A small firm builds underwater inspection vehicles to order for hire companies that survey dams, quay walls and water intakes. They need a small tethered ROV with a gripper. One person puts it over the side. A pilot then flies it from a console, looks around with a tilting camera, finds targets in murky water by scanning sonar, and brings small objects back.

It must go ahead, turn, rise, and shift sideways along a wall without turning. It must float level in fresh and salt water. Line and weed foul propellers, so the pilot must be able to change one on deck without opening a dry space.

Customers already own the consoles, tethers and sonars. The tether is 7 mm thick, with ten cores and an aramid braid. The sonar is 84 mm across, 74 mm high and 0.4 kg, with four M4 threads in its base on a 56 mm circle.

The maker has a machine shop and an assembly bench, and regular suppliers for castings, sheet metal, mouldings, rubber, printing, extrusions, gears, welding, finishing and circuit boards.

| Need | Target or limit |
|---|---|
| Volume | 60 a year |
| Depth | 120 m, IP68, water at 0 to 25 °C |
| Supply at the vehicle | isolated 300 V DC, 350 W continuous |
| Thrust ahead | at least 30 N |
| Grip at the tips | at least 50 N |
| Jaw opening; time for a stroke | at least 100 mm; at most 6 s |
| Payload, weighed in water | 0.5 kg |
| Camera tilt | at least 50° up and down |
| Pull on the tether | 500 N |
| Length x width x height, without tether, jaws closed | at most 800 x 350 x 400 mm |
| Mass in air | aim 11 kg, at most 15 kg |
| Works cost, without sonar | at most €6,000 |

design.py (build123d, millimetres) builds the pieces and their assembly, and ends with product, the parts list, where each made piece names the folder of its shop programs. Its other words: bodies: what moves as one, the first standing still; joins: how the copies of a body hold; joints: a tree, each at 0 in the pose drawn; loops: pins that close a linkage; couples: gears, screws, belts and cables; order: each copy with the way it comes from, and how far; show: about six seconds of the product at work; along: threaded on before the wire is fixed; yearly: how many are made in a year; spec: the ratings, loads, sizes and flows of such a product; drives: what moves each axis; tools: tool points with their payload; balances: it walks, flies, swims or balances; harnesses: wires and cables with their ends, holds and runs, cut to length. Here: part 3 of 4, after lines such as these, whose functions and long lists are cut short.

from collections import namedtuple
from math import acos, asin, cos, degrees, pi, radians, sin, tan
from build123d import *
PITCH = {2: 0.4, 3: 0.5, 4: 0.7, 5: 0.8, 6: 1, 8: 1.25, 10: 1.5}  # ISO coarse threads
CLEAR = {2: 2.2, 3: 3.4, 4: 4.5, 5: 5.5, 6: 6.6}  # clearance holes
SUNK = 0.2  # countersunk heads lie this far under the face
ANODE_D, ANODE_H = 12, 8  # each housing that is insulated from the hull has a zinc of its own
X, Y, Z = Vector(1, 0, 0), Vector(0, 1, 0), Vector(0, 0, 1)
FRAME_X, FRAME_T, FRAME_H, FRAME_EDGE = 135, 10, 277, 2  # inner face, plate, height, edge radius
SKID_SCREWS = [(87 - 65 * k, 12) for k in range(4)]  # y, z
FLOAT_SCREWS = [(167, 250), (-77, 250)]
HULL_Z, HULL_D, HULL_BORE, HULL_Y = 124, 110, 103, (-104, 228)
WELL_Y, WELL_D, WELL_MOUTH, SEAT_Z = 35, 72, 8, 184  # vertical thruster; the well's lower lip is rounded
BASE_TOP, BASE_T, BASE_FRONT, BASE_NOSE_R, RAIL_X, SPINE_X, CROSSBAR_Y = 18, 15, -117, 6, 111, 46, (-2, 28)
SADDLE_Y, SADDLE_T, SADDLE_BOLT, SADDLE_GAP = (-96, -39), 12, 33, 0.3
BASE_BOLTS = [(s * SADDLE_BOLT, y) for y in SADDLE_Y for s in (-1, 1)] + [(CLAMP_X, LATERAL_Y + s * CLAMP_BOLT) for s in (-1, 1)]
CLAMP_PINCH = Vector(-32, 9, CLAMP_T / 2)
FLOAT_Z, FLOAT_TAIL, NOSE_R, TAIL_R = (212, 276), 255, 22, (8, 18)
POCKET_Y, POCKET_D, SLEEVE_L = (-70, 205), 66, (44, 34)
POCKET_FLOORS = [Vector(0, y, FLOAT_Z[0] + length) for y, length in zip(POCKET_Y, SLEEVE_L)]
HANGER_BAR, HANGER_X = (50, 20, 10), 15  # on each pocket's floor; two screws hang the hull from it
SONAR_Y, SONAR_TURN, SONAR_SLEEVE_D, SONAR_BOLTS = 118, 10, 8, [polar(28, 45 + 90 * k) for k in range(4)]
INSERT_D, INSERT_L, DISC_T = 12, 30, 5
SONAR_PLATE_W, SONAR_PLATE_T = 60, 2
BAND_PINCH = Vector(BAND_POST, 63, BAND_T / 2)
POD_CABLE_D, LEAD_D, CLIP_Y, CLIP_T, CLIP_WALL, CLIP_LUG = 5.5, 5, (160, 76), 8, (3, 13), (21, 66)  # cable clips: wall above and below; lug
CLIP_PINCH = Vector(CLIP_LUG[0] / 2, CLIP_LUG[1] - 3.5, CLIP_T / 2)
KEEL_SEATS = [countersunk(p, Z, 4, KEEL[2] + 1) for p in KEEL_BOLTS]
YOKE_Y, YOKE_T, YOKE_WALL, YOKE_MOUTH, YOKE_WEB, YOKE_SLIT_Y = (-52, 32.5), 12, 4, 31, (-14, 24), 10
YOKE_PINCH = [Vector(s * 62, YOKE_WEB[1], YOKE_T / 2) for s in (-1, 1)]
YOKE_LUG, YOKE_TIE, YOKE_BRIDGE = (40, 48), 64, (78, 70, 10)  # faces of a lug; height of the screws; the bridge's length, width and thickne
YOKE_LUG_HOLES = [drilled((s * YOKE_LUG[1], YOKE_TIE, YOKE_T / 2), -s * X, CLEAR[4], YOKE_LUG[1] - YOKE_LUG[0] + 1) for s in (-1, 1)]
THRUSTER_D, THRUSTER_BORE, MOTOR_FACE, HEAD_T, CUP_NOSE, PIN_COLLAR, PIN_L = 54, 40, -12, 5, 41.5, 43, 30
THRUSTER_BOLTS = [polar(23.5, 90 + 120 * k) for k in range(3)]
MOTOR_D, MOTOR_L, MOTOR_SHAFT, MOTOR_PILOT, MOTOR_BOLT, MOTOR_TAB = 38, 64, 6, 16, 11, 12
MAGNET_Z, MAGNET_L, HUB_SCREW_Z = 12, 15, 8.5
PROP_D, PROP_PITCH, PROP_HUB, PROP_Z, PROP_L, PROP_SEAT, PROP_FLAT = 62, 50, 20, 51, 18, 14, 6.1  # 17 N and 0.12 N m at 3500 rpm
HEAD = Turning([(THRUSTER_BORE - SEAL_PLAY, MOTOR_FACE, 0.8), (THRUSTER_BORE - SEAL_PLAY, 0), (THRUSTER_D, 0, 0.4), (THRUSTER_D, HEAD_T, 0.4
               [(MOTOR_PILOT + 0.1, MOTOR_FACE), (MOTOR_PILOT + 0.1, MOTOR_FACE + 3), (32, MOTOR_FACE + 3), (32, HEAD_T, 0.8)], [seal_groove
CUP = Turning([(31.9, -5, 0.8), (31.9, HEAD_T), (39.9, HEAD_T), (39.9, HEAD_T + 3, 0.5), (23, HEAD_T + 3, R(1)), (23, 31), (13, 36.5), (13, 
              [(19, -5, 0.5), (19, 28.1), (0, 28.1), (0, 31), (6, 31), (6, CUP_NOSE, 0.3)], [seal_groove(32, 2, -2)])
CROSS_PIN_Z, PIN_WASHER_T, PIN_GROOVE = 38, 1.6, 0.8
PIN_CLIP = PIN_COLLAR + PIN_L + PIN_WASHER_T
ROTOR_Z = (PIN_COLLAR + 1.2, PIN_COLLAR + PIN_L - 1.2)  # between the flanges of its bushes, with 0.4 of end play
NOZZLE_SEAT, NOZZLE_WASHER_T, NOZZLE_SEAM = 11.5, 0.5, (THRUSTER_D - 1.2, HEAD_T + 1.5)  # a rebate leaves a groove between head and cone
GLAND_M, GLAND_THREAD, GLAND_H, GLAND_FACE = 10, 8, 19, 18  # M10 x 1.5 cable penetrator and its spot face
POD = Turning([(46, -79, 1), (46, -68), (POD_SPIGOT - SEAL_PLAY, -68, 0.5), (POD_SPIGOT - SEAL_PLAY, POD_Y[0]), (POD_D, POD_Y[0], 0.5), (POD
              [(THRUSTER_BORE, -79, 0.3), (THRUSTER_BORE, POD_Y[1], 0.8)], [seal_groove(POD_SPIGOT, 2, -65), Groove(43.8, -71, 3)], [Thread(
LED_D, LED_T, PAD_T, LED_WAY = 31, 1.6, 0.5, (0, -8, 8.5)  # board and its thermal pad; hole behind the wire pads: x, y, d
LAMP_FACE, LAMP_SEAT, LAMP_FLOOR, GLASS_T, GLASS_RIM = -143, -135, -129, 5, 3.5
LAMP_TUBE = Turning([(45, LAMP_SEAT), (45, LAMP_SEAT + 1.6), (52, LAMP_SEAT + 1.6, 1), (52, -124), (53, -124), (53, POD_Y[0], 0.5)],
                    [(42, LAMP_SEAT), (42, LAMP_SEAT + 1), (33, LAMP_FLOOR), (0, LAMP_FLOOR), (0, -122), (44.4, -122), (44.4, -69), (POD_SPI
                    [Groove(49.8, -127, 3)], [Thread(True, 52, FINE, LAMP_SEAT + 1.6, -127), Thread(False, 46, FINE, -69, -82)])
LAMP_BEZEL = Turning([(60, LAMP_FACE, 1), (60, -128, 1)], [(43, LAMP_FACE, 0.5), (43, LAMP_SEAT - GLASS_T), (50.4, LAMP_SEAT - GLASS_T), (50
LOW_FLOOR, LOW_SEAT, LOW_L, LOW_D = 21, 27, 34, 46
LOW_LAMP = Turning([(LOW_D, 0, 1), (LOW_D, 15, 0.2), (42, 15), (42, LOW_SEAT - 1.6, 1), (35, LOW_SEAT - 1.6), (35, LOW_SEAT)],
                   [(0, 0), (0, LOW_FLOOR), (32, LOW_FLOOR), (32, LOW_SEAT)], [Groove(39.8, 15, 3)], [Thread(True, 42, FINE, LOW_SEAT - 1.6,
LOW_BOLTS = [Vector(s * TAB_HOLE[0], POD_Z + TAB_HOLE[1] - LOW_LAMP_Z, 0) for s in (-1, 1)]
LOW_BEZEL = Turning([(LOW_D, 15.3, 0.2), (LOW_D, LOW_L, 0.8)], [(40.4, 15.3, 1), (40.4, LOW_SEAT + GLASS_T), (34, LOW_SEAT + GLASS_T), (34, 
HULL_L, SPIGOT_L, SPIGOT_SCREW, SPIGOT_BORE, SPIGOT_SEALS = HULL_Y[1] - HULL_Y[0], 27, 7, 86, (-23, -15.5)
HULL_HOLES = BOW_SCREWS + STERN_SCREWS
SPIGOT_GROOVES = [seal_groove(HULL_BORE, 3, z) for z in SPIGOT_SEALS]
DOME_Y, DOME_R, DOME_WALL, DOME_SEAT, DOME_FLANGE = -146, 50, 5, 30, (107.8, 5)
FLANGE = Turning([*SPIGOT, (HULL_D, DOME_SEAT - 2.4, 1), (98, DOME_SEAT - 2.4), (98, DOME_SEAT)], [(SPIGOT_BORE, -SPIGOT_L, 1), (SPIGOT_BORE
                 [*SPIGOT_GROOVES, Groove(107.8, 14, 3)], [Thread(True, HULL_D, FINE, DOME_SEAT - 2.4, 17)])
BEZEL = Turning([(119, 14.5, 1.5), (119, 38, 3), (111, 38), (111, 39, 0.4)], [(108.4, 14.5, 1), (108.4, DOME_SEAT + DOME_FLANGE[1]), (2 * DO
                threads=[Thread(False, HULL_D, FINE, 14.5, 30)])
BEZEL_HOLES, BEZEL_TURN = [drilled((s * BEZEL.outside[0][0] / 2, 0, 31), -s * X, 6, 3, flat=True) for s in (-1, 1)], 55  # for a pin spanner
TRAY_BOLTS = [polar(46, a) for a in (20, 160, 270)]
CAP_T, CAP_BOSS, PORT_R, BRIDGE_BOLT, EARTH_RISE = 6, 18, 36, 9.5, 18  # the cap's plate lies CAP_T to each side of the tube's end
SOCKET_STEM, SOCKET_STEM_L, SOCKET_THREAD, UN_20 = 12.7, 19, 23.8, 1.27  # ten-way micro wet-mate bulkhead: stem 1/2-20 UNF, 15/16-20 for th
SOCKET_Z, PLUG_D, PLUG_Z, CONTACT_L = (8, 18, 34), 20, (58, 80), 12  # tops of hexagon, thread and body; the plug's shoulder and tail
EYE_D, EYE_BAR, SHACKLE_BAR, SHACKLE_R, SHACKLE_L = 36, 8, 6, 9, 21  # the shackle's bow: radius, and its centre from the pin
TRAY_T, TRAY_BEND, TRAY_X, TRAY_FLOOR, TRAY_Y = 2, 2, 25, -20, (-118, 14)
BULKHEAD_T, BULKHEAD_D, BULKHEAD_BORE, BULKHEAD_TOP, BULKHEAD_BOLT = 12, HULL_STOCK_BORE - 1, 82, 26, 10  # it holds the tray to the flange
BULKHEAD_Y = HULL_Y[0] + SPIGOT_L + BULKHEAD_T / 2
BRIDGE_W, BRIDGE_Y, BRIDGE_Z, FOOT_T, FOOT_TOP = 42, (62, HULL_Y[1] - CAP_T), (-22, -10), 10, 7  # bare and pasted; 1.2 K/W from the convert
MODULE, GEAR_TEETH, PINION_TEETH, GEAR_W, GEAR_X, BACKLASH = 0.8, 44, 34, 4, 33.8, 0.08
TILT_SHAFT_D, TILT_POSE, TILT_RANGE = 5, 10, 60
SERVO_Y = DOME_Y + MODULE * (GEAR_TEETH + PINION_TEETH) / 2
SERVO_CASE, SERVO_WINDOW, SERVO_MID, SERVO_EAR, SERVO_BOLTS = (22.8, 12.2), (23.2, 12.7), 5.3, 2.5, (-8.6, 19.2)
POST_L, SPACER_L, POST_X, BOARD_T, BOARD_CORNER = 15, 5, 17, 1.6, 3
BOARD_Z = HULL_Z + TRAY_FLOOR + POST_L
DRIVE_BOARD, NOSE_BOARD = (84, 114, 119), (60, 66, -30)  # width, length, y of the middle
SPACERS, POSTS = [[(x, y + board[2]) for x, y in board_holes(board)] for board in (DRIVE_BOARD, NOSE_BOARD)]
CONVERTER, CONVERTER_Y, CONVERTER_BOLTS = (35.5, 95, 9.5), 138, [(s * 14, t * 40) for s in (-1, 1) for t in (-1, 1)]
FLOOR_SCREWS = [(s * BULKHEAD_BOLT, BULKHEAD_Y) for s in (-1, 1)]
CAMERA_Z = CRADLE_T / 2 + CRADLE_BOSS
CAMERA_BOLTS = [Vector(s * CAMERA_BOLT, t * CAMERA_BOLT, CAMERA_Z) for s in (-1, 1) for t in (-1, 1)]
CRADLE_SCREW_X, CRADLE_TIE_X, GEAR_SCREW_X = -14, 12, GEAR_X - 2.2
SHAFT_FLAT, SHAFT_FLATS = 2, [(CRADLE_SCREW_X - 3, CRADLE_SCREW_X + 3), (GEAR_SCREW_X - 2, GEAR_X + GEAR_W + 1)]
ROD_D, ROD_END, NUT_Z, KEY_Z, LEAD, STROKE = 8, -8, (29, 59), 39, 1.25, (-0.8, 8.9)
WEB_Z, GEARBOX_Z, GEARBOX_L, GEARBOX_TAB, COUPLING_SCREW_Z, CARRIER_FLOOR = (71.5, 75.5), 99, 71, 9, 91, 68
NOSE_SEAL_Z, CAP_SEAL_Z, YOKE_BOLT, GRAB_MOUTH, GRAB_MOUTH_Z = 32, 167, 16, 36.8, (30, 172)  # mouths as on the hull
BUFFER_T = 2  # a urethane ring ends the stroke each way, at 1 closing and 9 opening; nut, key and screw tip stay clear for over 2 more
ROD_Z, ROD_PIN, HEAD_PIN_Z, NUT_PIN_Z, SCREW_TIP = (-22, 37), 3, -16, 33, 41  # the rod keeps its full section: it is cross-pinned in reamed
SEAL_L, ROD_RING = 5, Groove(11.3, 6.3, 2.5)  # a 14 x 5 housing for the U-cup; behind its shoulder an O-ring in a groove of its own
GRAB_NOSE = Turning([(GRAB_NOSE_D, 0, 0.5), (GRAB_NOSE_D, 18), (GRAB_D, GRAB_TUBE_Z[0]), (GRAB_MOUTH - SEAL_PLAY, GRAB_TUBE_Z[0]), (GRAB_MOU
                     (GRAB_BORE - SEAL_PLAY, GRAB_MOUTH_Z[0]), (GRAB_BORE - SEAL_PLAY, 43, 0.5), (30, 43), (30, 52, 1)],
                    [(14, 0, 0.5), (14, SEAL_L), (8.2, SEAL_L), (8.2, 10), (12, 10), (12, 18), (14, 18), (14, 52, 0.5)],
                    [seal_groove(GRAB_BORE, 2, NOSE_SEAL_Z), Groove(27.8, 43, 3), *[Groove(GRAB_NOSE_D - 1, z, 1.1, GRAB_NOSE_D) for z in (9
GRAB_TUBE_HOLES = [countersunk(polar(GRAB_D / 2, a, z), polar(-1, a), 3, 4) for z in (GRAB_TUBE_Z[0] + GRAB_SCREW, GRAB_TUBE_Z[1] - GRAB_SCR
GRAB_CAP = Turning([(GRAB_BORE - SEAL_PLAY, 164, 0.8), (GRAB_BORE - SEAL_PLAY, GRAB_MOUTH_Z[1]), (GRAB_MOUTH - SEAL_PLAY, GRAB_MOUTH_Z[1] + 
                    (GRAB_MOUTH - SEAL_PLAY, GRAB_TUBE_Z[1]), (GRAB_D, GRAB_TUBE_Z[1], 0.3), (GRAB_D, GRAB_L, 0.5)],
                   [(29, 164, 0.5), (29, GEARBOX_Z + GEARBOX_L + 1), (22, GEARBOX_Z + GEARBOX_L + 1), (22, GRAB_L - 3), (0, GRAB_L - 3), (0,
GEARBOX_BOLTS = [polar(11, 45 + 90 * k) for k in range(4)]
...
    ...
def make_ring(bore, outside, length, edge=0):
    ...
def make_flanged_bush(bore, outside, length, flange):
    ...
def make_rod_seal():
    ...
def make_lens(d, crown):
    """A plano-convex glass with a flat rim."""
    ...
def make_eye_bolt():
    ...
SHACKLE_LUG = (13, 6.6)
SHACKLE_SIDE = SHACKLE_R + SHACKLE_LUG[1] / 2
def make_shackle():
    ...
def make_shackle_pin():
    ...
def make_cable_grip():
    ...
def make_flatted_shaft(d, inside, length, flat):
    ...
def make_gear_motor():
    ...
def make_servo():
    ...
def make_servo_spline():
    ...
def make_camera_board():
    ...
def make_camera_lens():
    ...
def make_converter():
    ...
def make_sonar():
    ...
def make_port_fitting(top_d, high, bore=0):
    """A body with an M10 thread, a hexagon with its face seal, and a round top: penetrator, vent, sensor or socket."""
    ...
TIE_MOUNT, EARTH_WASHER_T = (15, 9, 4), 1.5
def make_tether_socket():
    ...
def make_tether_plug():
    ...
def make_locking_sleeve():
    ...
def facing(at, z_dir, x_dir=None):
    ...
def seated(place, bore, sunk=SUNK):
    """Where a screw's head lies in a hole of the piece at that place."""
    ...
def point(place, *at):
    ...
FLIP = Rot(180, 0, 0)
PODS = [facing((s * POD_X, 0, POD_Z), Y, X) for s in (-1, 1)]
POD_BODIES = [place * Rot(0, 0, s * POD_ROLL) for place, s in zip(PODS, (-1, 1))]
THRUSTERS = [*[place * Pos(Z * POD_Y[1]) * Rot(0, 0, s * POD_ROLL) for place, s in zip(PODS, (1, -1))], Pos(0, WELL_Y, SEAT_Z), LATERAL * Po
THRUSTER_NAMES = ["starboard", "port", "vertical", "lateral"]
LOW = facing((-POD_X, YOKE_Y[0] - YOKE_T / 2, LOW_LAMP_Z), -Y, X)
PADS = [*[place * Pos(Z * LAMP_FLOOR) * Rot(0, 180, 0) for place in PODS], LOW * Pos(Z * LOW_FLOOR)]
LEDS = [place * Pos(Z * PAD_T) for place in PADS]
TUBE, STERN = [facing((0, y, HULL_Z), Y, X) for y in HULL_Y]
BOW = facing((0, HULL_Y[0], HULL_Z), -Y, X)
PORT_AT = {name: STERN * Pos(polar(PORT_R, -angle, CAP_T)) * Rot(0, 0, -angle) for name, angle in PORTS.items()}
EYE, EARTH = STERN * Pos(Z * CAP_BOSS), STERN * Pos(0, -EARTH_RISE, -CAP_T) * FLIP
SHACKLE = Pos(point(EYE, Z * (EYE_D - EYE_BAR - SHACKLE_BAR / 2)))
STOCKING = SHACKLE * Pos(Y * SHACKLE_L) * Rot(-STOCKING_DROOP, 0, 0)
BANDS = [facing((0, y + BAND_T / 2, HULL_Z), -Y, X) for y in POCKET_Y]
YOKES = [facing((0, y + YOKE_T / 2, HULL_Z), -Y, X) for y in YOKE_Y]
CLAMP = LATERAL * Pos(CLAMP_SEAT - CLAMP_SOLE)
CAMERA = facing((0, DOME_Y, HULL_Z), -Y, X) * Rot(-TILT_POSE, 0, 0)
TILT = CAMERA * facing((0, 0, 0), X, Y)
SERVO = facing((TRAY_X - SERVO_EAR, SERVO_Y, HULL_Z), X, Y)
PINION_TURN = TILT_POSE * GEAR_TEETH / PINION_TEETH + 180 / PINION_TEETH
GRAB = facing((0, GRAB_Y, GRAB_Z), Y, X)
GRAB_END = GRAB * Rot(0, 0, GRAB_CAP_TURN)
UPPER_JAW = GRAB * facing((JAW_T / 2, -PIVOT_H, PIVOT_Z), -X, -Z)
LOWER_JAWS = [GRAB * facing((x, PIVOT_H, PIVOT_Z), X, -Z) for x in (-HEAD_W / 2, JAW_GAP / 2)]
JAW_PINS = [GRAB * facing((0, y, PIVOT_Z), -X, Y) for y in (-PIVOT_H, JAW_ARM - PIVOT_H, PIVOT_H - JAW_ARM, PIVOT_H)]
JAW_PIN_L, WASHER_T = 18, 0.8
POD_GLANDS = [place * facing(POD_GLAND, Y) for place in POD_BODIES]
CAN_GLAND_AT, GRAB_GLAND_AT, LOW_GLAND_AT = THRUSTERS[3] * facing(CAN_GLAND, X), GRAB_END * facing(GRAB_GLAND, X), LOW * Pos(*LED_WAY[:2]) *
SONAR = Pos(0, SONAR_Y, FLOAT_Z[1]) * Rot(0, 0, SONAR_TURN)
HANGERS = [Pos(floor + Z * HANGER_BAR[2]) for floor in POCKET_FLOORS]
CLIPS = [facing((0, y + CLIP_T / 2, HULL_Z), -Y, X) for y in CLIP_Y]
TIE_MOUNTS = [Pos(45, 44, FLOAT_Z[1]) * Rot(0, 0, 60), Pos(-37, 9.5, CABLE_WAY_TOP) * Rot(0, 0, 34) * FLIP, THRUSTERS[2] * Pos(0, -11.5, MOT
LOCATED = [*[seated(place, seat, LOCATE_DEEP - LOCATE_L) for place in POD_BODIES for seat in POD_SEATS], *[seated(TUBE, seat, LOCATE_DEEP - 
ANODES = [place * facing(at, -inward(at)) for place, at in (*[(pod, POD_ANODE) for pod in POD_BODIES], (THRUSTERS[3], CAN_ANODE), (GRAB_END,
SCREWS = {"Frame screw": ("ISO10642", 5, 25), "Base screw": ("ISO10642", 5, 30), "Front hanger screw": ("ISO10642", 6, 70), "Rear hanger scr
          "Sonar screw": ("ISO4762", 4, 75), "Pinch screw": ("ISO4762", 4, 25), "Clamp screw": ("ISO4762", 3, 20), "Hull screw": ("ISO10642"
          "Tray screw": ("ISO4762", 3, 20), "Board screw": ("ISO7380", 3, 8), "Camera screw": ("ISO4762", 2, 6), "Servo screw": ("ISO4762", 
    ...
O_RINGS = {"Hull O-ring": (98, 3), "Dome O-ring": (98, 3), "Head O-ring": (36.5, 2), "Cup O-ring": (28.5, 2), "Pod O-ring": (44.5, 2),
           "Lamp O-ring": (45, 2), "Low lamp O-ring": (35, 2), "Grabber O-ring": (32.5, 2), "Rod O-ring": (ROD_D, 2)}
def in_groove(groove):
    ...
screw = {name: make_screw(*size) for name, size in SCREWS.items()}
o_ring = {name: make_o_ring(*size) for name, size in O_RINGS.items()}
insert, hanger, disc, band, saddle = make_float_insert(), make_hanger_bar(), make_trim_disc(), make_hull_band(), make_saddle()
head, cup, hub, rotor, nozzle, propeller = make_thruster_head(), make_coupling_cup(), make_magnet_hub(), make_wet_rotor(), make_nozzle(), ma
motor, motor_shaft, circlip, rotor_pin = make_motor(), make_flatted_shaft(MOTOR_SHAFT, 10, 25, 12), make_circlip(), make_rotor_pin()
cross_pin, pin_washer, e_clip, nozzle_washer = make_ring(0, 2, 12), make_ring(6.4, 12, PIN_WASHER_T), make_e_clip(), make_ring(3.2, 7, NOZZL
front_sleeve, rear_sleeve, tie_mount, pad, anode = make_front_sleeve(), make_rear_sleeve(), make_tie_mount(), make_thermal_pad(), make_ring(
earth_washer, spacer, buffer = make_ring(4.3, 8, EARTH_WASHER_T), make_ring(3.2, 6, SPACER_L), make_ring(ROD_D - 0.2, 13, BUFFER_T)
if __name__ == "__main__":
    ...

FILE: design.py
    inner_magnet, outer_magnet = make_ring(12, 18, MAGNET_L, 0.4), make_ring(24, 32, MAGNET_L, 0.4)
    rotor_bush, tilt_bush, post = make_flanged_bush(6, 8, 8, 12), make_flanged_bush(5, 7, 5, 11), make_nut(3, 5.5, POST_L)
    pod, lamp_tube, lamp_bezel, glass, led_board = make_pod_body(), make_lamp_tube(), make_lamp_bezel(), make_lens(49.5, 7), make_led_board()
    pod_gland, lead_gland = make_port_fitting(13, GLAND_H, POD_CABLE_D), make_port_fitting(13, GLAND_H, LEAD_D)
    jaw, jaw_pin, washer = make_jaw_plate(), make_shoulder_screw(JAW_PIN, JAW_PIN_L), make_ring(4.3, 9, WASHER_T)
    pin_nut, jaw_nut, jaw_spacer = make_nut(3, 5.5, 2.4, 4), make_nut(4, 7, 3.2, 5), make_ring(4.3, 8, JAW_GAP, 0.2)
    thrust_race, thrust_washer, clip, sonar_sleeve = make_ring(8.2, 16, 3.4, 0.3), make_ring(8, 15.8, 1.6, 0.3), make_cable_clip(), make_sonar_sleeve()
    assembly = Compound(children=[
        Pos(Z * BASE_TOP) * make_base_plate(),  # Base plate-1
        facing(X * FRAME_X, X, Y) * make_port_frame(),  # Port frame-1
        facing(X * -FRAME_X, X, Y) * make_starboard_frame(),  # Starboard frame-1
        *[facing((s * (FRAME_X + FRAME_T - SUNK), y, z), s * X) * screw["Frame screw"] for s in (-1, 1) for y, z in SKID_SCREWS + FLOAT_SCREWS],  # Frame screw
        Location() * make_float(),  # Float-1
        *[facing((s * FRAME_X, y, z), s * X) * insert for s in (-1, 1) for y, z in FLOAT_SCREWS],  # Float insert
        *[Pos(s * HANGER_X, POCKET_Y[0], FLOAT_Z[0]) * front_sleeve for s in (-1, 1)],  # Front sleeve
        *[Pos(s * HANGER_X, POCKET_Y[1], FLOAT_Z[0]) * rear_sleeve for s in (-1, 1)],  # Rear sleeve
        *[Pos(floor) * hanger for floor in POCKET_FLOORS],  # Hanger bar
        *[HANGERS[0] * Pos(s * HANGER_X, 0, -SUNK) * screw["Front hanger screw"] for s in (-1, 1)],  # Front hanger screw
        *[HANGERS[1] * Pos(s * HANGER_X, 0, -SUNK) * screw["Rear hanger screw"] for s in (-1, 1)],  # Rear hanger screw
        *[place * disc for place in HANGERS],  # Trim disc
        *[place * Pos(Z * (DISC_T - SUNK)) * screw["Trim screw"] for place in HANGERS],  # Trim screw
        SONAR * make_sonar(),  # Sonar-1
        *[SONAR * Pos(p) * sonar_sleeve for p in SONAR_BOLTS],  # Sonar sleeve
        SONAR * Pos(Z * (FLOAT_Z[0] - FLOAT_Z[1] - SONAR_PLATE_T)) * make_sonar_plate(),  # Sonar plate-1
        *[SONAR * Pos(p + Z * (FLOAT_Z[0] - FLOAT_Z[1] - SONAR_PLATE_T)) * FLIP * screw["Sonar screw"] for p in SONAR_BOLTS],  # Sonar screw
        *[place * band for place in BANDS],  # Hull band
        YOKES[0] * make_pod_yoke(),  # Pod yoke-1
        YOKES[1] * make_rear_pod_yoke(),  # Rear pod yoke-1
        Pos(0, WELL_Y, HULL_Z + YOKE_TIE) * make_yoke_bridge(),  # Yoke bridge-1
        *[seated(YOKES[1], bore, 0) * screw["Yoke screw"] for bore in YOKE_LUG_HOLES],  # Yoke screw
        *[place * facing(BAND_PINCH, X) * screw["Band screw"] for place in BANDS],  # Band screw
        *[place * facing(p, Y) * screw["Pinch screw"] for place in YOKES for p in YOKE_PINCH],  # Pinch screw
        *[facing(Y * (y + SADDLE_T / 2), -Y, X) * saddle for y in SADDLE_Y],  # Saddle
        CLAMP * make_lateral_clamp(),  # Lateral clamp-1
        CLAMP * facing(CLAMP_PINCH, Y) * screw["Clamp screw"],  # Clamp screw-1
        *[place * clip for place in CLIPS],  # Cable clip
        *[place * facing(CLIP_PINCH, X) * screw["Clamp screw"] for place in CLIPS],  # Clamp screw
        *[place * screw["Locating screw"] for place in LOCATED],  # Locating screw
        Location() * make_keel(),  # Keel-1
        *[seated(Location(), bore) * screw["Keel screw"] for bore in KEEL_SEATS],  # Keel screw
        *[place * anode for place in ANODES],  # Small anode
        *[place * Pos(Z * ANODE_H) * screw["Small anode screw"] for place in ANODES],  # Small anode screw
        *[place * tie_mount for place in TIE_MOUNTS],  # Tie mount
        *[Pos(x, y, BASE_TOP - BASE_T + SUNK) * FLIP * screw["Base screw"] for x, y in BASE_BOLTS],  # Base screw

        TUBE * make_hull_tube(),  # Hull tube-1
        THRUSTERS[2] * make_thruster_seat(),  # Thruster seat-1
        BOW * make_front_flange(),  # Front flange-1
        BOW * Pos(Z * (DOME_SEAT - 1.2)) * o_ring["Dome O-ring"],  # Dome O-ring-1
        BOW * Pos(Z * (HULL_Y[0] - DOME_Y)) * make_dome(),  # Dome-1
        BOW * Rot(0, 0, BEZEL_TURN) * make_dome_bezel(),  # Dome bezel-1
        STERN * make_rear_cap(),  # Rear cap-1
        *[place * in_groove(groove) * o_ring["Hull O-ring"] for place in (BOW, STERN) for groove in SPIGOT_GROOVES],  # Hull O-ring
        *[seated(TUBE, bore) * screw["Hull screw"] for bore in HULL_HOLES],  # Hull screw
        EYE * make_eye_bolt(),  # Eye bolt-1
        SHACKLE * make_shackle(),  # Shackle-1
        SHACKLE * make_shackle_pin(),  # Shackle pin-1
        STOCKING * make_cable_grip(),  # Cable grip-1
        EARTH * earth_washer,  # Earth washer-1
        EARTH * Pos(Z * EARTH_WASHER_T) * screw["Earth screw"],  # Earth screw-1
        PORT_AT["vent"] * make_port_fitting(13, 12),  # Vent plug-1
        PORT_AT["depth"] * make_port_fitting(11, 9),  # Depth sensor-1
        PORT_AT["tether"] * make_tether_socket(),  # Tether socket-1
        PORT_AT["tether"] * make_tether_plug(),  # Tether plug-1
        PORT_AT["tether"] * make_locking_sleeve(),  # Locking sleeve-1
        PORT_AT["anode"] * make_ring(CLEAR[4], 16, 14, 0.5),  # Anode-1
        PORT_AT["anode"] * Pos(Z * 14) * screw["Anode screw"],  # Anode screw-1
        *[place * pod_gland for place in (*POD_GLANDS, PORT_AT["starboard pod"], PORT_AT["port pod"])],  # Pod penetrator
        *[place * lead_gland for place in (CAN_GLAND_AT, GRAB_GLAND_AT, LOW_GLAND_AT, *[PORT_AT[n] for n in ("lateral", "grabber", "low lamp", "sonar")])],  # Penetrator

        Pos(Z * HULL_Z) * make_tray(),  # Tray-1
        facing((0, BULKHEAD_Y + BULKHEAD_T / 2, HULL_Z), -Y, X) * make_tray_bulkhead(),  # Tray bulkhead-1
        *[BOW * Pos(p - Z * (SPIGOT_L + BULKHEAD_T)) * FLIP * screw["Tray screw"] for p in TRAY_BOLTS],  # Tray screw
        Pos(Z * HULL_Z) * make_heat_bridge(),  # Heat bridge-1
        *[facing((s * BRIDGE_BOLT, BRIDGE_Y[1] - FOOT_T, HULL_Z), -Y) * earth_washer for s in (-1, 1)],  # Earth washer
        *[facing((s * BRIDGE_BOLT, BRIDGE_Y[1] - FOOT_T - EARTH_WASHER_T, HULL_Z), -Y) * screw["Bridge screw"] for s in (-1, 1)],  # Bridge screw
        Pos(0, CONVERTER_Y, HULL_Z + BRIDGE_Z[0]) * make_converter(),  # Converter-1
        *[Pos(x, CONVERTER_Y + y, HULL_Z + BRIDGE_Z[1]) * screw["Converter screw"] for x, y in CONVERTER_BOLTS],  # Converter screw
        *[Pos(x, y, BOARD_Z - SPACER_L) * spacer for x, y in SPACERS],  # Board spacer
        *[Pos(x, y, BOARD_Z + BOARD_T) * screw["Spacer screw"] for x, y in SPACERS],  # Spacer screw
        *[Pos(x, y, HULL_Z + TRAY_FLOOR) * post for x, y in POSTS],  # Standoff
        Pos(0, DRIVE_BOARD[2], BOARD_Z) * make_drive_board(),  # Drive board-1
        Pos(0, NOSE_BOARD[2], BOARD_Z) * make_nose_board(),  # Nose board-1
        *[Pos(x, y, HULL_Z + TRAY_FLOOR - TRAY_T) * FLIP * screw["Board screw"] for x, y in POSTS],  # Board screw
        *[Pos(x, y, BOARD_Z + BOARD_T) * screw["Board screw"] for x, y in POSTS],  # Board screw
        *[Pos(x, y, HULL_Z + TRAY_FLOOR) * screw["Board screw"] for x, y in FLOOR_SCREWS],  # Board screw
        *[place * Pos(Z * LED_T) * screw["Board screw"] for place in LEDS],  # Board screw
        *[facing((s * TRAY_X, DOME_Y, HULL_Z), -s * X) * tilt_bush for s in (-1, 1)],  # Tilt bush
        TILT * make_tilt_shaft(),  # Tilt shaft-1
        TILT * Pos(Z * GEAR_X) * make_tilt_gear(),  # Tilt gear-1
        CAMERA * make_camera_cradle(),  # Camera cradle-1
        CAMERA * facing((CRADLE_SCREW_X, SHAFT_FLAT + 20, 0), Y) * screw["Cradle set screw"],  # Cradle set screw-1
        CAMERA * make_camera_board(),  # Camera-1
        CAMERA * Pos(Z * (CAMERA_Z + BOARD_T)) * make_camera_lens(),  # Camera lens-1
        *[CAMERA * Pos(p + Z * BOARD_T) * screw["Camera screw"] for p in CAMERA_BOLTS],  # Camera screw
        SERVO * make_servo(),  # Tilt servo-1
        SERVO * make_servo_spline(),  # Servo spline-1
        facing((GEAR_X, SERVO_Y, HULL_Z), X, Y) * Rot(0, 0, PINION_TURN) * make_tilt_pinion(),  # Tilt pinion-1
        *[SERVO * Pos(X * x) * FLIP * screw["Servo screw"] for x in SERVO_BOLTS],  # Servo screw
        facing((GEAR_X + GEAR_W, SERVO_Y, HULL_Z), X) * screw["Servo screw"],  # Servo screw-3

        *[place * head for place in THRUSTERS],  # Thruster head
        *[place * in_groove(HEAD.grooves[0]) * o_ring["Head O-ring"] for place in THRUSTERS],  # Head O-ring
        *[place * Pos(Z * MOTOR_FACE) * motor for place in THRUSTERS],  # Thruster motor
        *[place * Pos(Z * MOTOR_FACE) * motor_shaft for place in THRUSTERS],  # Motor shaft
        *[place * Pos(s * MOTOR_BOLT, 0, MOTOR_FACE + 3) * screw["Motor screw"] for place in THRUSTERS for s in (-1, 1)],  # Motor screw
        *[place * hub for place in THRUSTERS],  # Magnet hub
        *[place * facing((7.5, 0, HUB_SCREW_Z), X) * screw["Hub set screw"] for place in THRUSTERS],  # Hub set screw
        TILT * facing((7, 0, GEAR_SCREW_X), X) * screw["Hub set screw"],  # Hub set screw-5
        *[place * Pos(Z * MAGNET_Z) * inner_magnet for place in THRUSTERS],  # Inner magnet
        *[place * cup for place in THRUSTERS],  # Coupling cup
        *[place * in_groove(CUP.grooves[0]) * o_ring["Cup O-ring"] for place in THRUSTERS],  # Cup O-ring
        *[place * rotor for place in THRUSTERS],  # Wet rotor
        *[place * Pos(Z * MAGNET_Z) * outer_magnet for place in THRUSTERS],  # Outer magnet
        *[place * end * rotor_bush for place in THRUSTERS for end in (Pos(Z * ROTOR_Z[0]) * FLIP, Pos(Z * ROTOR_Z[1]))],  # Rotor bush
        *[place * rotor_pin for place in THRUSTERS],  # Rotor pin
        *[place * facing((-6, 0, CROSS_PIN_Z), X) * cross_pin for place in THRUSTERS],  # Cross pin
        *[place * Pos(Z * (PIN_COLLAR + PIN_L)) * pin_washer for place in THRUSTERS],  # Rotor washer
        *[place * Pos(Z * PIN_CLIP) * e_clip for place in THRUSTERS],  # Rotor clip
        *[place * nozzle for place in THRUSTERS],  # Nozzle
        *[place * Pos(p + Z * NOZZLE_SEAT) * nozzle_washer for place in THRUSTERS for p in THRUSTER_BOLTS],  # Nozzle washer
        *[place * Pos(p + Z * (NOZZLE_SEAT + NOZZLE_WASHER_T)) * screw["Nozzle screw"] for place in THRUSTERS for p in THRUSTER_BOLTS],  # Nozzle screw
        *[THRUSTERS[k] * propeller for k in (0, 2, 3)],  # Right propeller
        THRUSTERS[1] * make_left_propeller(),  # Left propeller-1
        *[place * Pos(Z * (PROP_Z + PROP_L)) * circlip for place in THRUSTERS],  # Circlip
        THRUSTERS[3] * make_lateral_can(),  # Lateral can-1

        *[place * pod for place in POD_BODIES],  # Pod body
        *[place * in_groove(POD.grooves[0]) * o_ring["Pod O-ring"] for place in PODS],  # Pod O-ring
        *[place * lamp_tube for place in PODS],  # Lamp tube
        *[place * pad for place in PADS],  # Thermal pad
        *[place * led_board for place in LEDS],  # LED board
        *[place * Pos(Z * (LAMP_SEAT + 0.8)) * o_ring["Lamp O-ring"] for place in PODS],  # Lamp O-ring
        *[place * Pos(Z * LAMP_SEAT) * FLIP * glass for place in PODS],  # Lamp glass
        *[place * lamp_bezel for place in PODS],  # Lamp bezel
        LOW * make_low_lamp_body(),  # Low lamp body-1
        LOW * Pos(Z * (LOW_SEAT - 0.8)) * o_ring["Low lamp O-ring"],  # Low lamp O-ring-1
        LOW * Pos(Z * LOW_SEAT) * make_lens(39.5, 4),  # Low lamp glass-1
        LOW * make_low_lamp_bezel(),  # Low lamp bezel-1
        *[LOW * Pos(p - Z * YOKE_T) * FLIP * screw["Lamp screw"] for p in LOW_BOLTS],  # Lamp screw

        GRAB * make_grabber_nose(),  # Grabber nose-1
        GRAB * make_grabber_tube(),  # Grabber tube-1
        GRAB_END * make_grabber_cap(),  # Grabber cap-1
        *[GRAB * in_groove(piece.grooves[0]) * o_ring["Grabber O-ring"] for piece in (GRAB_NOSE, GRAB_CAP)],  # Grabber O-ring
        *[seated(GRAB, bore) * screw["Grabber screw"] for bore in GRAB_TUBE_HOLES],  # Grabber screw
        GRAB * Pos(Z * SEAL_L) * FLIP * make_rod_seal(),  # Rod seal-1
        GRAB * in_groove(ROD_RING) * o_ring["Rod O-ring"],  # Rod O-ring-1
        *[GRAB * Pos(Z * z) * buffer for z in (NUT_Z[0] - BUFFER_T, ROD_END)],  # Rod buffer
        GRAB * Pos(Z * 10) * make_ring(ROD_D + 0.04, 12.05, 8, 0.4),  # Rod bush-1
        GRAB * make_push_rod(),  # Push rod-1
        GRAB * make_drive_nut(),  # Drive nut-1
        GRAB * facing((0, -6, NUT_PIN_Z), Y) * make_ring(0, ROD_PIN, 12),  # Nut pin-1
        GRAB * facing((KEYWAY[3] + 0.2, 0, KEY_Z), X) * make_ring(0, 3, 12),  # Key pin-1
        GRAB * make_bearing_carrier(),  # Bearing carrier-1
        GRAB * make_lead_screw(),  # Lead screw-1
        *[GRAB * Pos(Z * z) * thrust_race for z in (WEB_Z[0] - 3.4, WEB_Z[1])],  # Thrust bearing
        *[GRAB * Pos(Z * z) * thrust_washer for z in (WEB_Z[0] - 5, WEB_Z[1] + 3.4)],  # Thrust shaft washer
        GRAB * Pos(Z * (WEB_Z[0] - 9)) * make_nut(8, 13, 4),  # Bearing nut-1
        GRAB * Pos(Z * GEARBOX_Z) * FLIP * make_gear_motor(),  # Grabber motor-1
        GRAB * Pos(Z * GEARBOX_Z) * FLIP * make_flatted_shaft(6, 5, 16, 12),  # Grabber motor shaft-1
        GRAB * facing((7.5, 0, COUPLING_SCREW_Z), X) * screw["Coupling set screw"],  # Coupling set screw-1
        *[GRAB * Pos(p + Z * CARRIER_FLOOR) * FLIP * screw["Gearbox screw"] for p in GEARBOX_BOLTS],  # Gearbox screw
        GRAB * make_jaw_yoke(),  # Jaw yoke-1
        *[GRAB * Pos(s * YOKE_BOLT, 0, -JAW_DISC_T) * FLIP * screw["Jaw yoke screw"] for s in (-1, 1)],  # Jaw yoke screw
        GRAB * make_crosshead(),  # Crosshead-1
        GRAB * facing((-HEAD_W / 2, 0, HEAD_PIN_Z), X) * make_ring(0, ROD_PIN, HEAD_W),  # Crosshead pin-1
        *[place * jaw for place in (UPPER_JAW, *LOWER_JAWS)],  # Jaw plate
        *[place * Pos(Z * -JAW_PIN_L / 2) * jaw_pin for place in JAW_PINS],  # Jaw pin
        *[place * Pos(Z * z) * washer for place in JAW_PINS for z in (JAW_PIN_L / 2 - WASHER_T, -JAW_PIN_L / 2)],  # Washer
        *[place * Pos(Z * -JAW_PIN_L / 2) * FLIP * pin_nut for place in JAW_PINS],  # Pin nut
        *[LOWER_JAWS[0] * Pos(*p, JAW_T) * jaw_spacer for p in JAW_BOLTS],  # Jaw spacer
        *[LOWER_JAWS[0] * Pos(*p, -WASHER_T) * washer for p in JAW_BOLTS],  # Washer
        *[LOWER_JAWS[0] * Pos(*p, -WASHER_T) * FLIP * screw["Jaw bolt"] for p in JAW_BOLTS],  # Jaw bolt
        *[LOWER_JAWS[1] * Pos(*p, JAW_T) * washer for p in JAW_BOLTS],  # Washer
        *[LOWER_JAWS[1] * Pos(*p, JAW_T + WASHER_T) * jaw_nut for p in JAW_BOLTS],  # Jaw nut
    ])


# ---------------------------------------------------------------- product
def thread(male, d, start, end, pitch=None):
    return {"male": male, "d": d, "pitch": pitch or PITCH[d], "from": list(start), "to": list(end)}


def made(name, material, finish, turning=None, bores=()):
    threads = [thread(t.male, t.d, Z * t.start, Z * t.end, t.pitch) for t in (turning.threads if turning else ())]
    threads += [thread(False, b.tap, b.at, b.at + b.along * b.tap_depth) for b in bores if b.tap]
    return {name: {"folder": name.lower().replace(" ", "_"), "material": material, "finish": finish, **({"threads": threads} if threads else {})}}


def bought(name, what, material, finish, grams, *threads):
    return {name: {"bought": what, "material": material, "finish": finish, "grams": grams, **({"threads": list(threads)} if threads else {})}}


def copies(name, *numbers):
    return [f"{name}-{n}" for n in numbers]


def put(names, way=None, travel=40):
    step = {"put": [names] if isinstance(names, str) else names}
    return {**step, "from": [round(v, 5) for v in way], "travel": travel} if way is not None else step


def axis_of(place):
    return place.z_axis.direction


ALU, SHEET, A4, ACETAL = "aluminium 6061-T6", "aluminium 5052-H32", "stainless steel 316", "acetal (POM)"
WHITE, BLACK, SILVER, GREY, DARK = "#eef2f8 plastic", "black plastic", "#b2b3bc anodised aluminium", "#66666f anodised aluminium", "#1d1d23 anodised aluminium"
MOTOR = "coreless DC motor 38 x 64, graphite brushes, 24 V, 2.6 A, 3500 rpm, 0.13 N m, ball bearings"  # 55 mN m/A and 1.3 ohm: 9 W of heat, through its face into the wet head
GEAR_MOTOR, SERVO_UNIT = "DC motor with 71:1 planetary gearbox, 28 x 71, 24 V, 0.5 A, 95 rpm, 0.6 N m", "metal-geared micro servo 23 x 12, 5 V, 0.18 N m"
CAMERA_UNIT, THRUST = "board camera 700 TVL, 12 V 1.5 W, with 2.8 mm lens", "thrust ball bearing F8-16M, 8 x 16 x 5"
CONNECTOR = "wet-mate connector, 10 contacts, 300 V, 5 A"
PORT_THREAD = thread(True, GLAND_M, Z * 0, Z * -GLAND_THREAD)
PIECES = {
    **made("Base plate", "HDPE", WHITE), **made("Port frame", "HDPE", WHITE), **made("Starboard frame", "HDPE", WHITE),
    **made("Float", "foam", "#f7df16 paint"),  # rigid closed-cell PVC buoyancy foam of 200 kg/m3, sealed with epoxy under the paint
    **made("Float insert", ALU, SILVER), **made("Front sleeve", ALU, SILVER), **made("Rear sleeve", ALU, SILVER), **made("Hanger bar", ALU, DARK), **made("Keel", A4, "stainless steel"),
    **made("Sonar sleeve", ALU, SILVER), **made("Trim disc", A4, "#55596a paint"), **made("Sonar plate", SHEET, SILVER),
    **made("Hull band", ACETAL, BLACK), **made("Cable clip", ACETAL, BLACK), **made("Saddle", ACETAL, BLACK), **made("Lateral clamp", ACETAL, BLACK), **made("Pod yoke", ALU, SILVER),
    **made("Rear pod yoke", ALU, SILVER), **made("Yoke bridge", ALU, GREY),
    **made("Hull tube", ALU, GREY), **made("Thruster seat", ALU, GREY), **made("Front flange", ALU, GREY, FLANGE), **made("Dome bezel", ALU, GREY, BEZEL),
    **made("Dome", "acrylic", "clear"), **made("Rear cap", ALU, SILVER), **made("Tray", SHEET, SILVER), **made("Tray bulkhead", ACETAL, BLACK), **made("Camera cradle", ACETAL, BLACK),
    **made("Heat bridge", ALU, "aluminium"), **made("Thermal pad", "silicone", "grey rubber"),  # the pad is cut from ceramic-filled sheet of 1.5 W/mK
    **made("Tilt shaft", "stainless steel 303", "stainless steel"), **made("Tilt gear", "brass C360", "brass"), **made("Tilt pinion", ACETAL, BLACK),
    **made("Drive board", "FR4", "green"), **made("Nose board", "FR4", "green"), **made("LED board", "FR4", "white"),
    **made("Thruster head", ALU, SILVER), **made("Magnet hub", "free-cutting steel 11SMnPb30", "zinc steel"), **made("Wet rotor", ALU, GREY), **made("Rotor pin", A4, "stainless steel"),
    **made("Coupling cup", ACETAL, BLACK), **made("Nozzle", ACETAL, "#66666f plastic"),  # both stand still in the turning field, so neither is metal
    **made("Right propeller", "PP-GF30", "#d4491f plastic"), **made("Left propeller", "PP-GF30", "#d4491f plastic"), **made("Lateral can", ALU, DARK),

    **made("Pod body", ALU, SILVER, POD), **made("Lamp tube", ALU, SILVER, LAMP_TUBE), **made("Lamp bezel", ALU, SILVER, LAMP_BEZEL),
    **made("Low lamp body", ALU, SILVER, LOW_LAMP), **made("Low lamp bezel", ALU, SILVER, LOW_BEZEL),
    **made("Grabber nose", ALU, SILVER, GRAB_NOSE), **made("Grabber tube", ALU, "#8b8e9b anodised aluminium"), **made("Grabber cap", ALU, SILVER), **made("Bearing carrier", ALU, SILVER, CARRIER),
    **made("Lead screw", "stainless steel 303", "stainless steel", LEAD_SCREW), **made("Drive nut", "phosphor bronze", "bronze", bores=DRIVE_NUT_HOLES),
    **made("Push rod", A4, "stainless steel"), **made("Jaw yoke", ALU, DARK), **made("Crosshead", "phosphor bronze", "#2b2b30 nickel"), **made("Jaw plate", ALU, DARK),
    **{name: {"bought": f"{standard} M{m}x{length}", "material": A4, "finish": "stainless steel"} for name, (standard, m, length) in SCREWS.items()},
    **{name: {"bought": f"ORING {bore}x{cord}", "material": "rubber NBR"} for name, (bore, cord) in O_RINGS.items()},
    **{name: {"bought": size, "material": A4, "finish": "stainless steel"} for name, size in
       {"Washer": "ISO7089 M4", "Pin nut": "ISO10511 M3", "Jaw nut": "ISO10511 M4", "Bearing nut": "ISO4035 M8", "Key pin": "ISO2338 3x12",
        "Nut pin": "ISO2338 3x12", "Crosshead pin": "ISO2338 3x16", "Cross pin": "ISO2338 2x12", "Rotor washer": "ISO7089 M6", "Rotor clip": "DIN6799 5", "Nozzle washer": "ISO7089 M3"}.items()},
    **bought("Thruster motor", MOTOR, "steel", "zinc steel", 382, *[thread(False, 3, (s * MOTOR_BOLT, 0, 0), (s * MOTOR_BOLT, 0, -4)) for s in (-1, 1)]),
    **bought("Motor shaft", MOTOR, "steel", "steel", 8),
    **bought("Inner magnet", "six-pole neodymium ring magnet 18 x 12 x 15", "neodymium", "nickel", 16),
    **bought("Outer magnet", "six-pole neodymium ring magnet 32 x 24 x 15, epoxy encapsulated", "neodymium", BLACK, 38),
    **bought("Rotor bush", "flanged plain bush 6 x 8 x 8, flange 12, PPS for use under water", "PPS with solid lubricant", "dark grey plastic", 0.4),  # it does not swell; 0.1 of play
    **bought("Tilt bush", "flanged plain bush 5 x 7 x 5, flange 11, plastic", "filled pa6 with solid lubricant", "dark grey plastic", 0.22),
    **bought("Jaw pin", "shoulder screw 4 x 18, M3, A4", A4, "stainless steel", 3, thread(True, 3, Z * 0, Z * -7)),
    **bought("Circlip", "stainless circlip for a 14 mm shaft, DIN 471", "stainless spring steel 301", "stainless steel", 0.5),
    **bought("Jaw spacer", "aluminium round spacer M4 x 6, plain, outside 8", "aluminium", DARK, 0.6),
    **bought("Rod seal", "hydraulic rod seal 8 x 14 x 4, polyurethane u-cup, 400 bar", "polyurethane rubber 93 shore a", "blue rubber", 0.4),
    **bought("Rod buffer", "polyurethane buffer washer 7.8 x 13 x 2", "polyurethane rubber 90 shore a", "black rubber", 0.2),
    **bought("Board spacer", "aluminium round spacer M3 x 5, plain, outside 6", "aluminium", "aluminium", 0.3),
    **bought("Rod bush", "sintered bronze bush 8 x 12 x 8", "sintered bronze", "bronze", 3.3),
    **bought("Thrust bearing", THRUST, "bearing steel 100Cr6", "steel", 2.5), **bought("Thrust shaft washer", THRUST, "bearing steel 100Cr6", "steel", 1.5),
    **bought("Grabber motor", GEAR_MOTOR, "steel", "zinc steel", 165, *[thread(False, 3, p, p - Z * 5) for p in GEARBOX_BOLTS]),
    **bought("Grabber motor shaft", GEAR_MOTOR, "steel C45", "steel", 5.3),
    **bought("Tilt servo", SERVO_UNIT, "pa6, glass-filled", BLACK, 12.7), **bought("Servo spline", SERVO_UNIT, "brass", "brass", 0.7, thread(False, 2, Z * 13.8, Z * 9.3)),
    **bought("Camera", CAMERA_UNIT, "FR4", "#5f8a6a plastic", 12), **bought("Camera lens", CAMERA_UNIT, "glass and ABS", BLACK, 12),
    **bought("Converter", "isolated DC-DC converter module, 300 V to 24 V, 500 W, fused input", "aluminium", DARK, 120, *[thread(False, 3, (x, y, 0), (x, y, -CONVERTER[2])) for x, y in CONVERTER_BOLTS]),
    **bought("Standoff", "brass pillar M3 x 15, tapped through", "brass", "brass", 2.6, thread(False, 3, Z * 0, Z * POST_L)),
    **bought("Sonar", "scanning sonar head, 700 kHz, 24 V 4 W, RS-485", "aluminium and polyurethane", BLACK, 400, *[thread(False, 4, p, p + Z * 12) for p in SONAR_BOLTS]),
    **bought("Pod penetrator", "compression cable gland (penetrator) M10 for 5.5 mm cable, with its seals, 95 bar", "aluminium", DARK, 9, PORT_THREAD),
    **bought("Penetrator", "compression cable gland (penetrator) M10 for 5 mm cable, with its seals, 95 bar", "aluminium", DARK, 9, PORT_THREAD),
    **bought("Vent plug", "vacuum test plug M10, with its seals", "aluminium", DARK, 7, PORT_THREAD),
    **bought("Depth sensor", "pressure sensor M10, 15 bar, 5 V, with its seal", A4, "stainless steel", 15, PORT_THREAD),
    **bought("Tether socket", f"bulkhead {CONNECTOR}, with leads and face seal", A4, "stainless steel", 90,
             thread(True, SOCKET_STEM, Z * 0, Z * -SOCKET_STEM_L, UN_20), thread(True, SOCKET_THREAD, Z * SOCKET_Z[0], Z * SOCKET_Z[1], UN_20)),
    **bought("Tether plug", f"in-line female {CONNECTOR}, moulded on its cable", "rubber CR", "black rubber", 16),
    **bought("Locking sleeve", "locking sleeve 15/16-20 for a wet-mate connector", "acetal", BLACK, 24, thread(False, SOCKET_THREAD, Z * (SOCKET_Z[0] + 1), Z * (SOCKET_Z[1] + 3), UN_20)),
    **bought("Eye bolt", "eye bolt DIN580 M8, 140 kg, stainless A4", A4, "stainless steel", 47, thread(True, 8, Z * 0, Z * -13)),
    **bought("Shackle", "D-shackle 6 mm, 250 kg, A4", A4, "stainless steel", 23, thread(False, SHACKLE_BAR, Z * (SHACKLE_LUG[1] - SHACKLE_SIDE), Z * -SHACKLE_SIDE)),
    **bought("Shackle pin", "screw pin M6 of a D-shackle, A4", A4, "stainless steel", 8, thread(True, SHACKLE_BAR, Z * -4, Z * -SHACKLE_SIDE)),
    **bought("Cable grip", "braided aramid cable grip for 6 to 8 mm cable, soft eye, 2 kN", "aramid cord", "black cloth", 6),
    **bought("Lamp glass", "pressed borosilicate lens 49.5, plano-convex, rim 5", "glass", "clear", 33), **bought("Low lamp glass", "pressed borosilicate lens 39.5, plano-convex, rim 5", "glass", "clear", 17),
    **bought("Anode", "zinc anode 16 x 14, bored 4.5", "zinc", "zinc", 18), **bought("Small anode", "zinc anode 12 x 8, bored 3.4", "zinc", "zinc", 6),
    **bought("Tie mount", "cable tie mount 15 x 9, nylon", "pa6", WHITE, 0.5),
    **bought("Earth washer", "serrated lock washer 4.3 x 8, stainless", A4, "stainless steel", 0.2),
}
PIECES["Circlip"]["flexible"] = PIECES["Rotor clip"]["flexible"] = True
PIECES["Trim screw"]["finish"] = "blackened steel"
PROPELLERS = ["Right propeller-1", "Left propeller-1", "Right propeller-2", "Right propeller-3"]
POD_YOKES = ["Pod yoke-1", "Rear pod yoke-1"]
BODIES = {
    "vehicle": ["Hull tube-1"],
    "camera": ["Camera cradle-1", "Tilt shaft-1", "Tilt gear-1", "Hub set screw-5", "Cradle set screw-1", "Camera-1", "Camera lens-1", *copies("Camera screw", 1, 2, 3, 4)],
    "tilt pinion": ["Tilt pinion-1", "Servo spline-1", "Servo screw-3"],
    "lead screw": ["Lead screw-1", "Grabber motor shaft-1", "Coupling set screw-1", "Bearing nut-1", *copies("Thrust shaft washer", 1, 2)],
    "rod": ["Push rod-1", "Drive nut-1", "Nut pin-1", "Crosshead-1", "Crosshead pin-1", *copies("Rod buffer", 1, 2)],
    "upper jaw": ["Jaw plate-1", *copies("Jaw pin", 1, 2), *copies("Washer", 1, 2, 3, 4), *copies("Pin nut", 1, 2)],
    "lower jaw": [*copies("Jaw plate", 2, 3), *copies("Jaw pin", 3, 4), *copies("Washer", *range(5, 13)), *copies("Pin nut", 3, 4),
                  *copies("Jaw spacer", 1, 2), *copies("Jaw bolt", 1, 2), *copies("Jaw nut", 1, 2)],
}
# Tapped holes, countersinks and dry threads are masked in anodising, so the screws bond hull tube, flange and cap to the earth core, and each housing's pieces to its anode
# Bush seats and pin holes are masked too, and keep their size; seal bores, spigots and grooves take the coat
# The four bezels' threads stand in the sea: they are cut with room for the coat, hard anodised on both halves, and packed with PTFE paste
# Thread locker secures the screws in metal that have no locknut, the bearing nut and the carrier; it is no join here
JOINS = [["Thruster seat-1", "Hull tube-1", "weld"],  # TIG fillet all round
         *[[copy, "Float-1", "glue"] for copy in copies("Float insert", 1, 2, 3, 4) + copies("Sonar sleeve", 1, 2, 3, 4)],
         *[[copy, "Float-1", "glue"] for name in ("Front sleeve", "Rear sleeve", "Tie mount") for copy in copies(name, 1, 2)], ["Tie mount-3", "Thruster motor-3", "glue"],
         *[[bush, "Tray-1", "press"] for bush in copies("Tilt bush", 1, 2)], ["Tilt pinion-1", "Servo spline-1", "press"],
         ["Camera lens-1", "Camera-1", "glue"],  # the camera is sold with its lens holder fitted
         ["Shackle pin-1", "Eye bolt-1", "linked"], ["Cable grip-1", "Shackle-1", "linked"],
         ["Rod bush-1", "Grabber nose-1", "press"], ["Key pin-1", "Grabber nose-1", "press"], ["Nut pin-1", "Push rod-1", "press"], ["Crosshead pin-1", "Push rod-1", "press"],
         *[[clamp, "Hull tube-1", "clamp"] for clamp in copies("Hull band", 1, 2) + POD_YOKES + copies("Cable clip", 1, 2)],
         *[[yoke, pod, "clamp"] for yoke in POD_YOKES for pod in copies("Pod body", 1, 2)],
         *[[saddle, "Grabber tube-1", "clamp"] for saddle in copies("Saddle", 1, 2)], ["Lateral clamp-1", "Lateral can-1", "clamp"]]
JOINTS = [
    {"name": "camera tilt", "type": "hinge", "on": "vehicle", "moves": "camera", "at": CAMERA.position, "axis": -X, "range": [-TILT_RANGE - TILT_POSE, TILT_RANGE - TILT_POSE]},
    {"name": "tilt servo", "type": "hinge", "on": "vehicle", "moves": "tilt pinion", "at": SERVO.position, "axis": -X},
    {"name": "grip", "type": "hinge", "on": "vehicle", "moves": "lead screw", "at": point(GRAB, Z * WEB_Z[0]), "axis": Y, "range": [360 * travel / LEAD for travel in STROKE]},
    {"name": "rod", "type": "slide", "on": "vehicle", "moves": "rod", "at": GRAB.position, "axis": -Y},
    {"name": "upper jaw", "type": "hinge", "on": "vehicle", "moves": "upper jaw", "at": JAW_PINS[0].position, "axis": -X},
    {"name": "lower jaw", "type": "hinge", "on": "vehicle", "moves": "lower jaw", "at": JAW_PINS[3].position, "axis": X},
]
COUPLES = [{"follows": "tilt servo", "drive": "camera tilt", "ratio": -GEAR_TEETH / PINION_TEETH, "between": ["Tilt pinion-1", "Tilt gear-1"]},
           {"follows": "rod", "drive": "grip", "ratio": LEAD / 360, "between": ["Drive nut-1", "Lead screw-1"]}]
DRIVES = [{"joint": "camera tilt", "by": ["Tilt servo-1", "Servo spline-1"], "rated": 0.07, "peak": 0.21, "speed": 60},
          {"joint": "grip", "by": ["Grabber motor-1", "Grabber motor shaft-1"], "rated": 0.6, "peak": 0.9, "speed": 95 * 6}]  # 720 N on the rod, 70 N at the tips, 5 s a stroke
for n, (name, place) in enumerate(zip(THRUSTER_NAMES, THRUSTERS), 1):  # motor shaft and wet rotor are two bodies, which the magnets lock up to about 0.5 N m
    BODIES[f"{name} rotor"] = [*[f"{piece}-{n}" for piece in ("Wet rotor", "Motor shaft", "Magnet hub", "Hub set screw", "Inner magnet", "Outer magnet", "Circlip")],
                               *copies("Rotor bush", 2 * n - 1, 2 * n), PROPELLERS[n - 1]]
    JOINS += [[f"Inner magnet-{n}", f"Magnet hub-{n}", "glue"], [f"Outer magnet-{n}", f"Wet rotor-{n}", "glue"],
              [f"Rotor pin-{n}", f"Coupling cup-{n}", "press"], [f"Cross pin-{n}", f"Rotor pin-{n}", "press"],
              *[[bush, f"Wet rotor-{n}", "press"] for bush in copies("Rotor bush", 2 * n - 1, 2 * n)]]
    JOINTS.append({"name": f"{name} thruster", "type": "hinge", "on": "vehicle", "moves": f"{name} rotor", "at": point(place, Z * PROP_Z), "axis": axis_of(place)})
    DRIVES.append({"joint": f"{name} thruster", "by": [f"Thruster motor-{n}", f"Motor shaft-{n}"], "rated": 0.13, "peak": 0.2, "speed": 3500 * 6})


def group(name, *steps):
    return {"group": name, "steps": list(steps)}


def cartridge_groups(n):
    place = THRUSTERS[n - 1]
    out, side = axis_of(place), place.x_axis.direction
    return [group(f"inner rotor {n}", put(f"Magnet hub-{n}"), put(f"Inner magnet-{n}", out)),
            group(f"wet rotor {n}", put(f"Wet rotor-{n}"), put(f"Rotor bush-{2 * n - 1}", -out, 50), put(f"Rotor bush-{2 * n}", out), put(f"Outer magnet-{n}", -out)),
            group(f"cup {n}", put(f"Coupling cup-{n}"), put(f"Rotor pin-{n}", out), put(f"Cross pin-{n}", side), put(f"Cup O-ring-{n}", -out)),
            group(f"cartridge {n}", put(f"Thruster head-{n}"), put(f"Head O-ring-{n}", -out), put([f"Thruster motor-{n}", f"Motor shaft-{n}"], -out),
                  put(copies("Motor screw", 2 * n - 1, 2 * n), out), put(f"@inner rotor {n}", out), put(f"Hub set screw-{n}", side),
                  put(f"@cup {n}", out), put(f"@wet rotor {n}", out, 80), *[put("Tie mount-3", -out)] * (n == 3), put(f"Rotor washer-{n}", out), put(f"Rotor clip-{n}", -side))]


def fit_thruster(n):
    out, bolts = axis_of(THRUSTERS[n - 1]), (3 * n - 2, 3 * n - 1, 3 * n)
    return [put(f"@cartridge {n}", out, 170), put(f"Nozzle-{n}", out, 90), put(copies("Nozzle washer", *bolts), out, 100), put(copies("Nozzle screw", *bolts), out, 100),
            put(PROPELLERS[n - 1], out), put(f"Circlip-{n}", out)]


def fit_led(n):
    return [put(f"Thermal pad-{n}", -Y), put(f"LED board-{n}", -Y), put(f"Board screw-{10 + n}", -Y)]


def fit_lamp(n):
    return [put(f"Lamp tube-{n}", -Y, 100), *fit_led(n), put(f"Lamp O-ring-{n}", -Y), put(f"Lamp glass-{n}", -Y), put(f"Lamp bezel-{n}", -Y)]


def fit_anode(n):
    return [put(f"{piece}-{n}", axis_of(ANODES[n - 1])) for piece in ("Small anode", "Small anode screw")]


def locate(*numbers):
    return [put(f"Locating screw-{n}", axis_of(LOCATED[n - 1]), 25) for n in numbers]


def radial_screws(name, place, bores, numbers):
    return [put(f"{name}-{n}", axis_of(seated(place, bores[n - 1])), 12) for n in numbers]


def fit_jaw_pins(*numbers):
    return [*[put(f"@jaw pin {n}", -X) for n in numbers], put([f"Washer-{2 * n}" for n in numbers], X), put(copies("Pin nut", *numbers), X)]


ORDER = [
    *[step for n in (1, 2, 3, 4) for step in cartridge_groups(n)],
    *[group(f"jaw pin {n}", put(f"Jaw pin-{n}"), put(f"Washer-{2 * n - 1}", X)) for n in (1, 2, 3, 4)],
    group("rod", put("Drive nut-1"), put("Push rod-1", -Y), put("Nut pin-1", Z), put("Rod buffer-1", -Y, 60)),
    group("lower jaw", put("Jaw plate-2"), put(copies("Washer", 9, 10), -X), put(copies("Jaw bolt", 1, 2), -X), put(copies("Jaw spacer", 1, 2), X),
          put("Jaw plate-3", X), put(copies("Washer", 11, 12), X), put(copies("Jaw nut", 1, 2), X)),
    group("screw drive", put("Bearing carrier-1"), put(["Thrust bearing-2", "Thrust shaft washer-2"], Y), put("Lead screw-1", Y, 60),
          put(["Thrust bearing-1", "Thrust shaft washer-1"], -Y), put("Bearing nut-1", -Y), put(["Grabber motor-1", "Grabber motor shaft-1"], Y),
          put(copies("Gearbox screw", 1, 2, 3, 4), -Y, 70), put("Coupling set screw-1", X)),
    group("grabber cap", put("Grabber cap-1"), put("Grabber O-ring-2", -Y), put("Penetrator-2", axis_of(GRAB_GLAND_AT)), *fit_anode(4)),
    group("grabber", put("Grabber nose-1"), put("Rod bush-1", Y, 50), put("Rod O-ring-1", -Y), put("Grabber O-ring-1", Y), put("@rod", Y, 80), put("Key pin-1", X),
          put("Rod seal-1", -Y), put("Jaw yoke-1", -Y), put("Rod buffer-2", -Y), put("Crosshead-1", -Y), put("Crosshead pin-1", X), put(copies("Jaw yoke screw", 1, 2), -Y),
          put("@screw drive", Y), put("Grabber tube-1", Y, 160), *radial_screws("Grabber screw", GRAB, GRAB_TUBE_HOLES, (1, 2, 3)),
          put("@grabber cap", Y), *radial_screws("Grabber screw", GRAB, GRAB_TUBE_HOLES, (4, 5, 6)),
          put("Jaw plate-1", -Y), *fit_jaw_pins(1, 2), put("@lower jaw", -Z), *fit_jaw_pins(3, 4)),
    group("lateral thruster", put("Lateral can-1"), put("Lateral clamp-1", -axis_of(CLAMP), 50), put("Clamp screw-1", CLAMP.y_axis.direction), put("Penetrator-1", Y), *fit_anode(3), *fit_thruster(4)),
    group("base", put("Base plate-1"), put("@lateral thruster", Z, 30), put("@grabber", Z, 90), put(copies("Saddle", 1, 2), Z, 90), put(copies("Base screw", *range(1, 7)), -Z)),
    group("low lamp", put("Low lamp body-1"), put("Penetrator-3", Y), *fit_led(3), put("Low lamp O-ring-1", -Y),
          put("Low lamp glass-1", -Y), put("Low lamp bezel-1", -Y)),
    *[group(f"pod {n}", put(f"Pod body-{n}"), put(f"Pod O-ring-{n}", -Y), put(f"Pod penetrator-{n}", axis_of(POD_GLANDS[n - 1])), *fit_anode(n)) for n in (1, 2)],
    group("pods", put("Rear pod yoke-1"), put("@pod 1", -Y), put("@pod 2", -Y, 150), put("Pod yoke-1", -Y, 50), *locate(1, 2, 3, 4),
          *fit_thruster(1), *fit_thruster(2), *fit_lamp(1), *fit_lamp(2),
          put("@low lamp", -Z, 60), put(copies("Lamp screw", 1, 2), Y, 30)),
    group("camera", put("Camera cradle-1"), put(["Camera-1", "Camera lens-1"], axis_of(CAMERA)), put(copies("Camera screw", 1, 2, 3, 4), axis_of(CAMERA), 50)),
    group("electronics", put("Rear cap-1"), put("Hull O-ring-4", -Y), put("Hull O-ring-3", -Y), put(["Vent plug-1", "Depth sensor-1"], Y),
          put(copies("Pod penetrator", 3, 4) + copies("Penetrator", 4, 5, 6, 7), Y), put("Tether socket-1", Y), put("Eye bolt-1", Y),
          put("Anode-1", Y, 60), put("Anode screw-1", Y, 60), put("Earth washer-1", -Y), put("Earth screw-1", -Y),
          put("Heat bridge-1", -Y), put(copies("Earth washer", 2, 3), -Y), put(copies("Bridge screw", 1, 2), -Y), put("Converter-1", -Z), put(copies("Converter screw", 1, 2, 3, 4), Z, 70),
          put(copies("Board spacer", 1, 2, 3, 4), Z, 70), put("Drive board-1", Z, 70), put(copies("Spacer screw", 1, 2, 3, 4), Z, 70)),
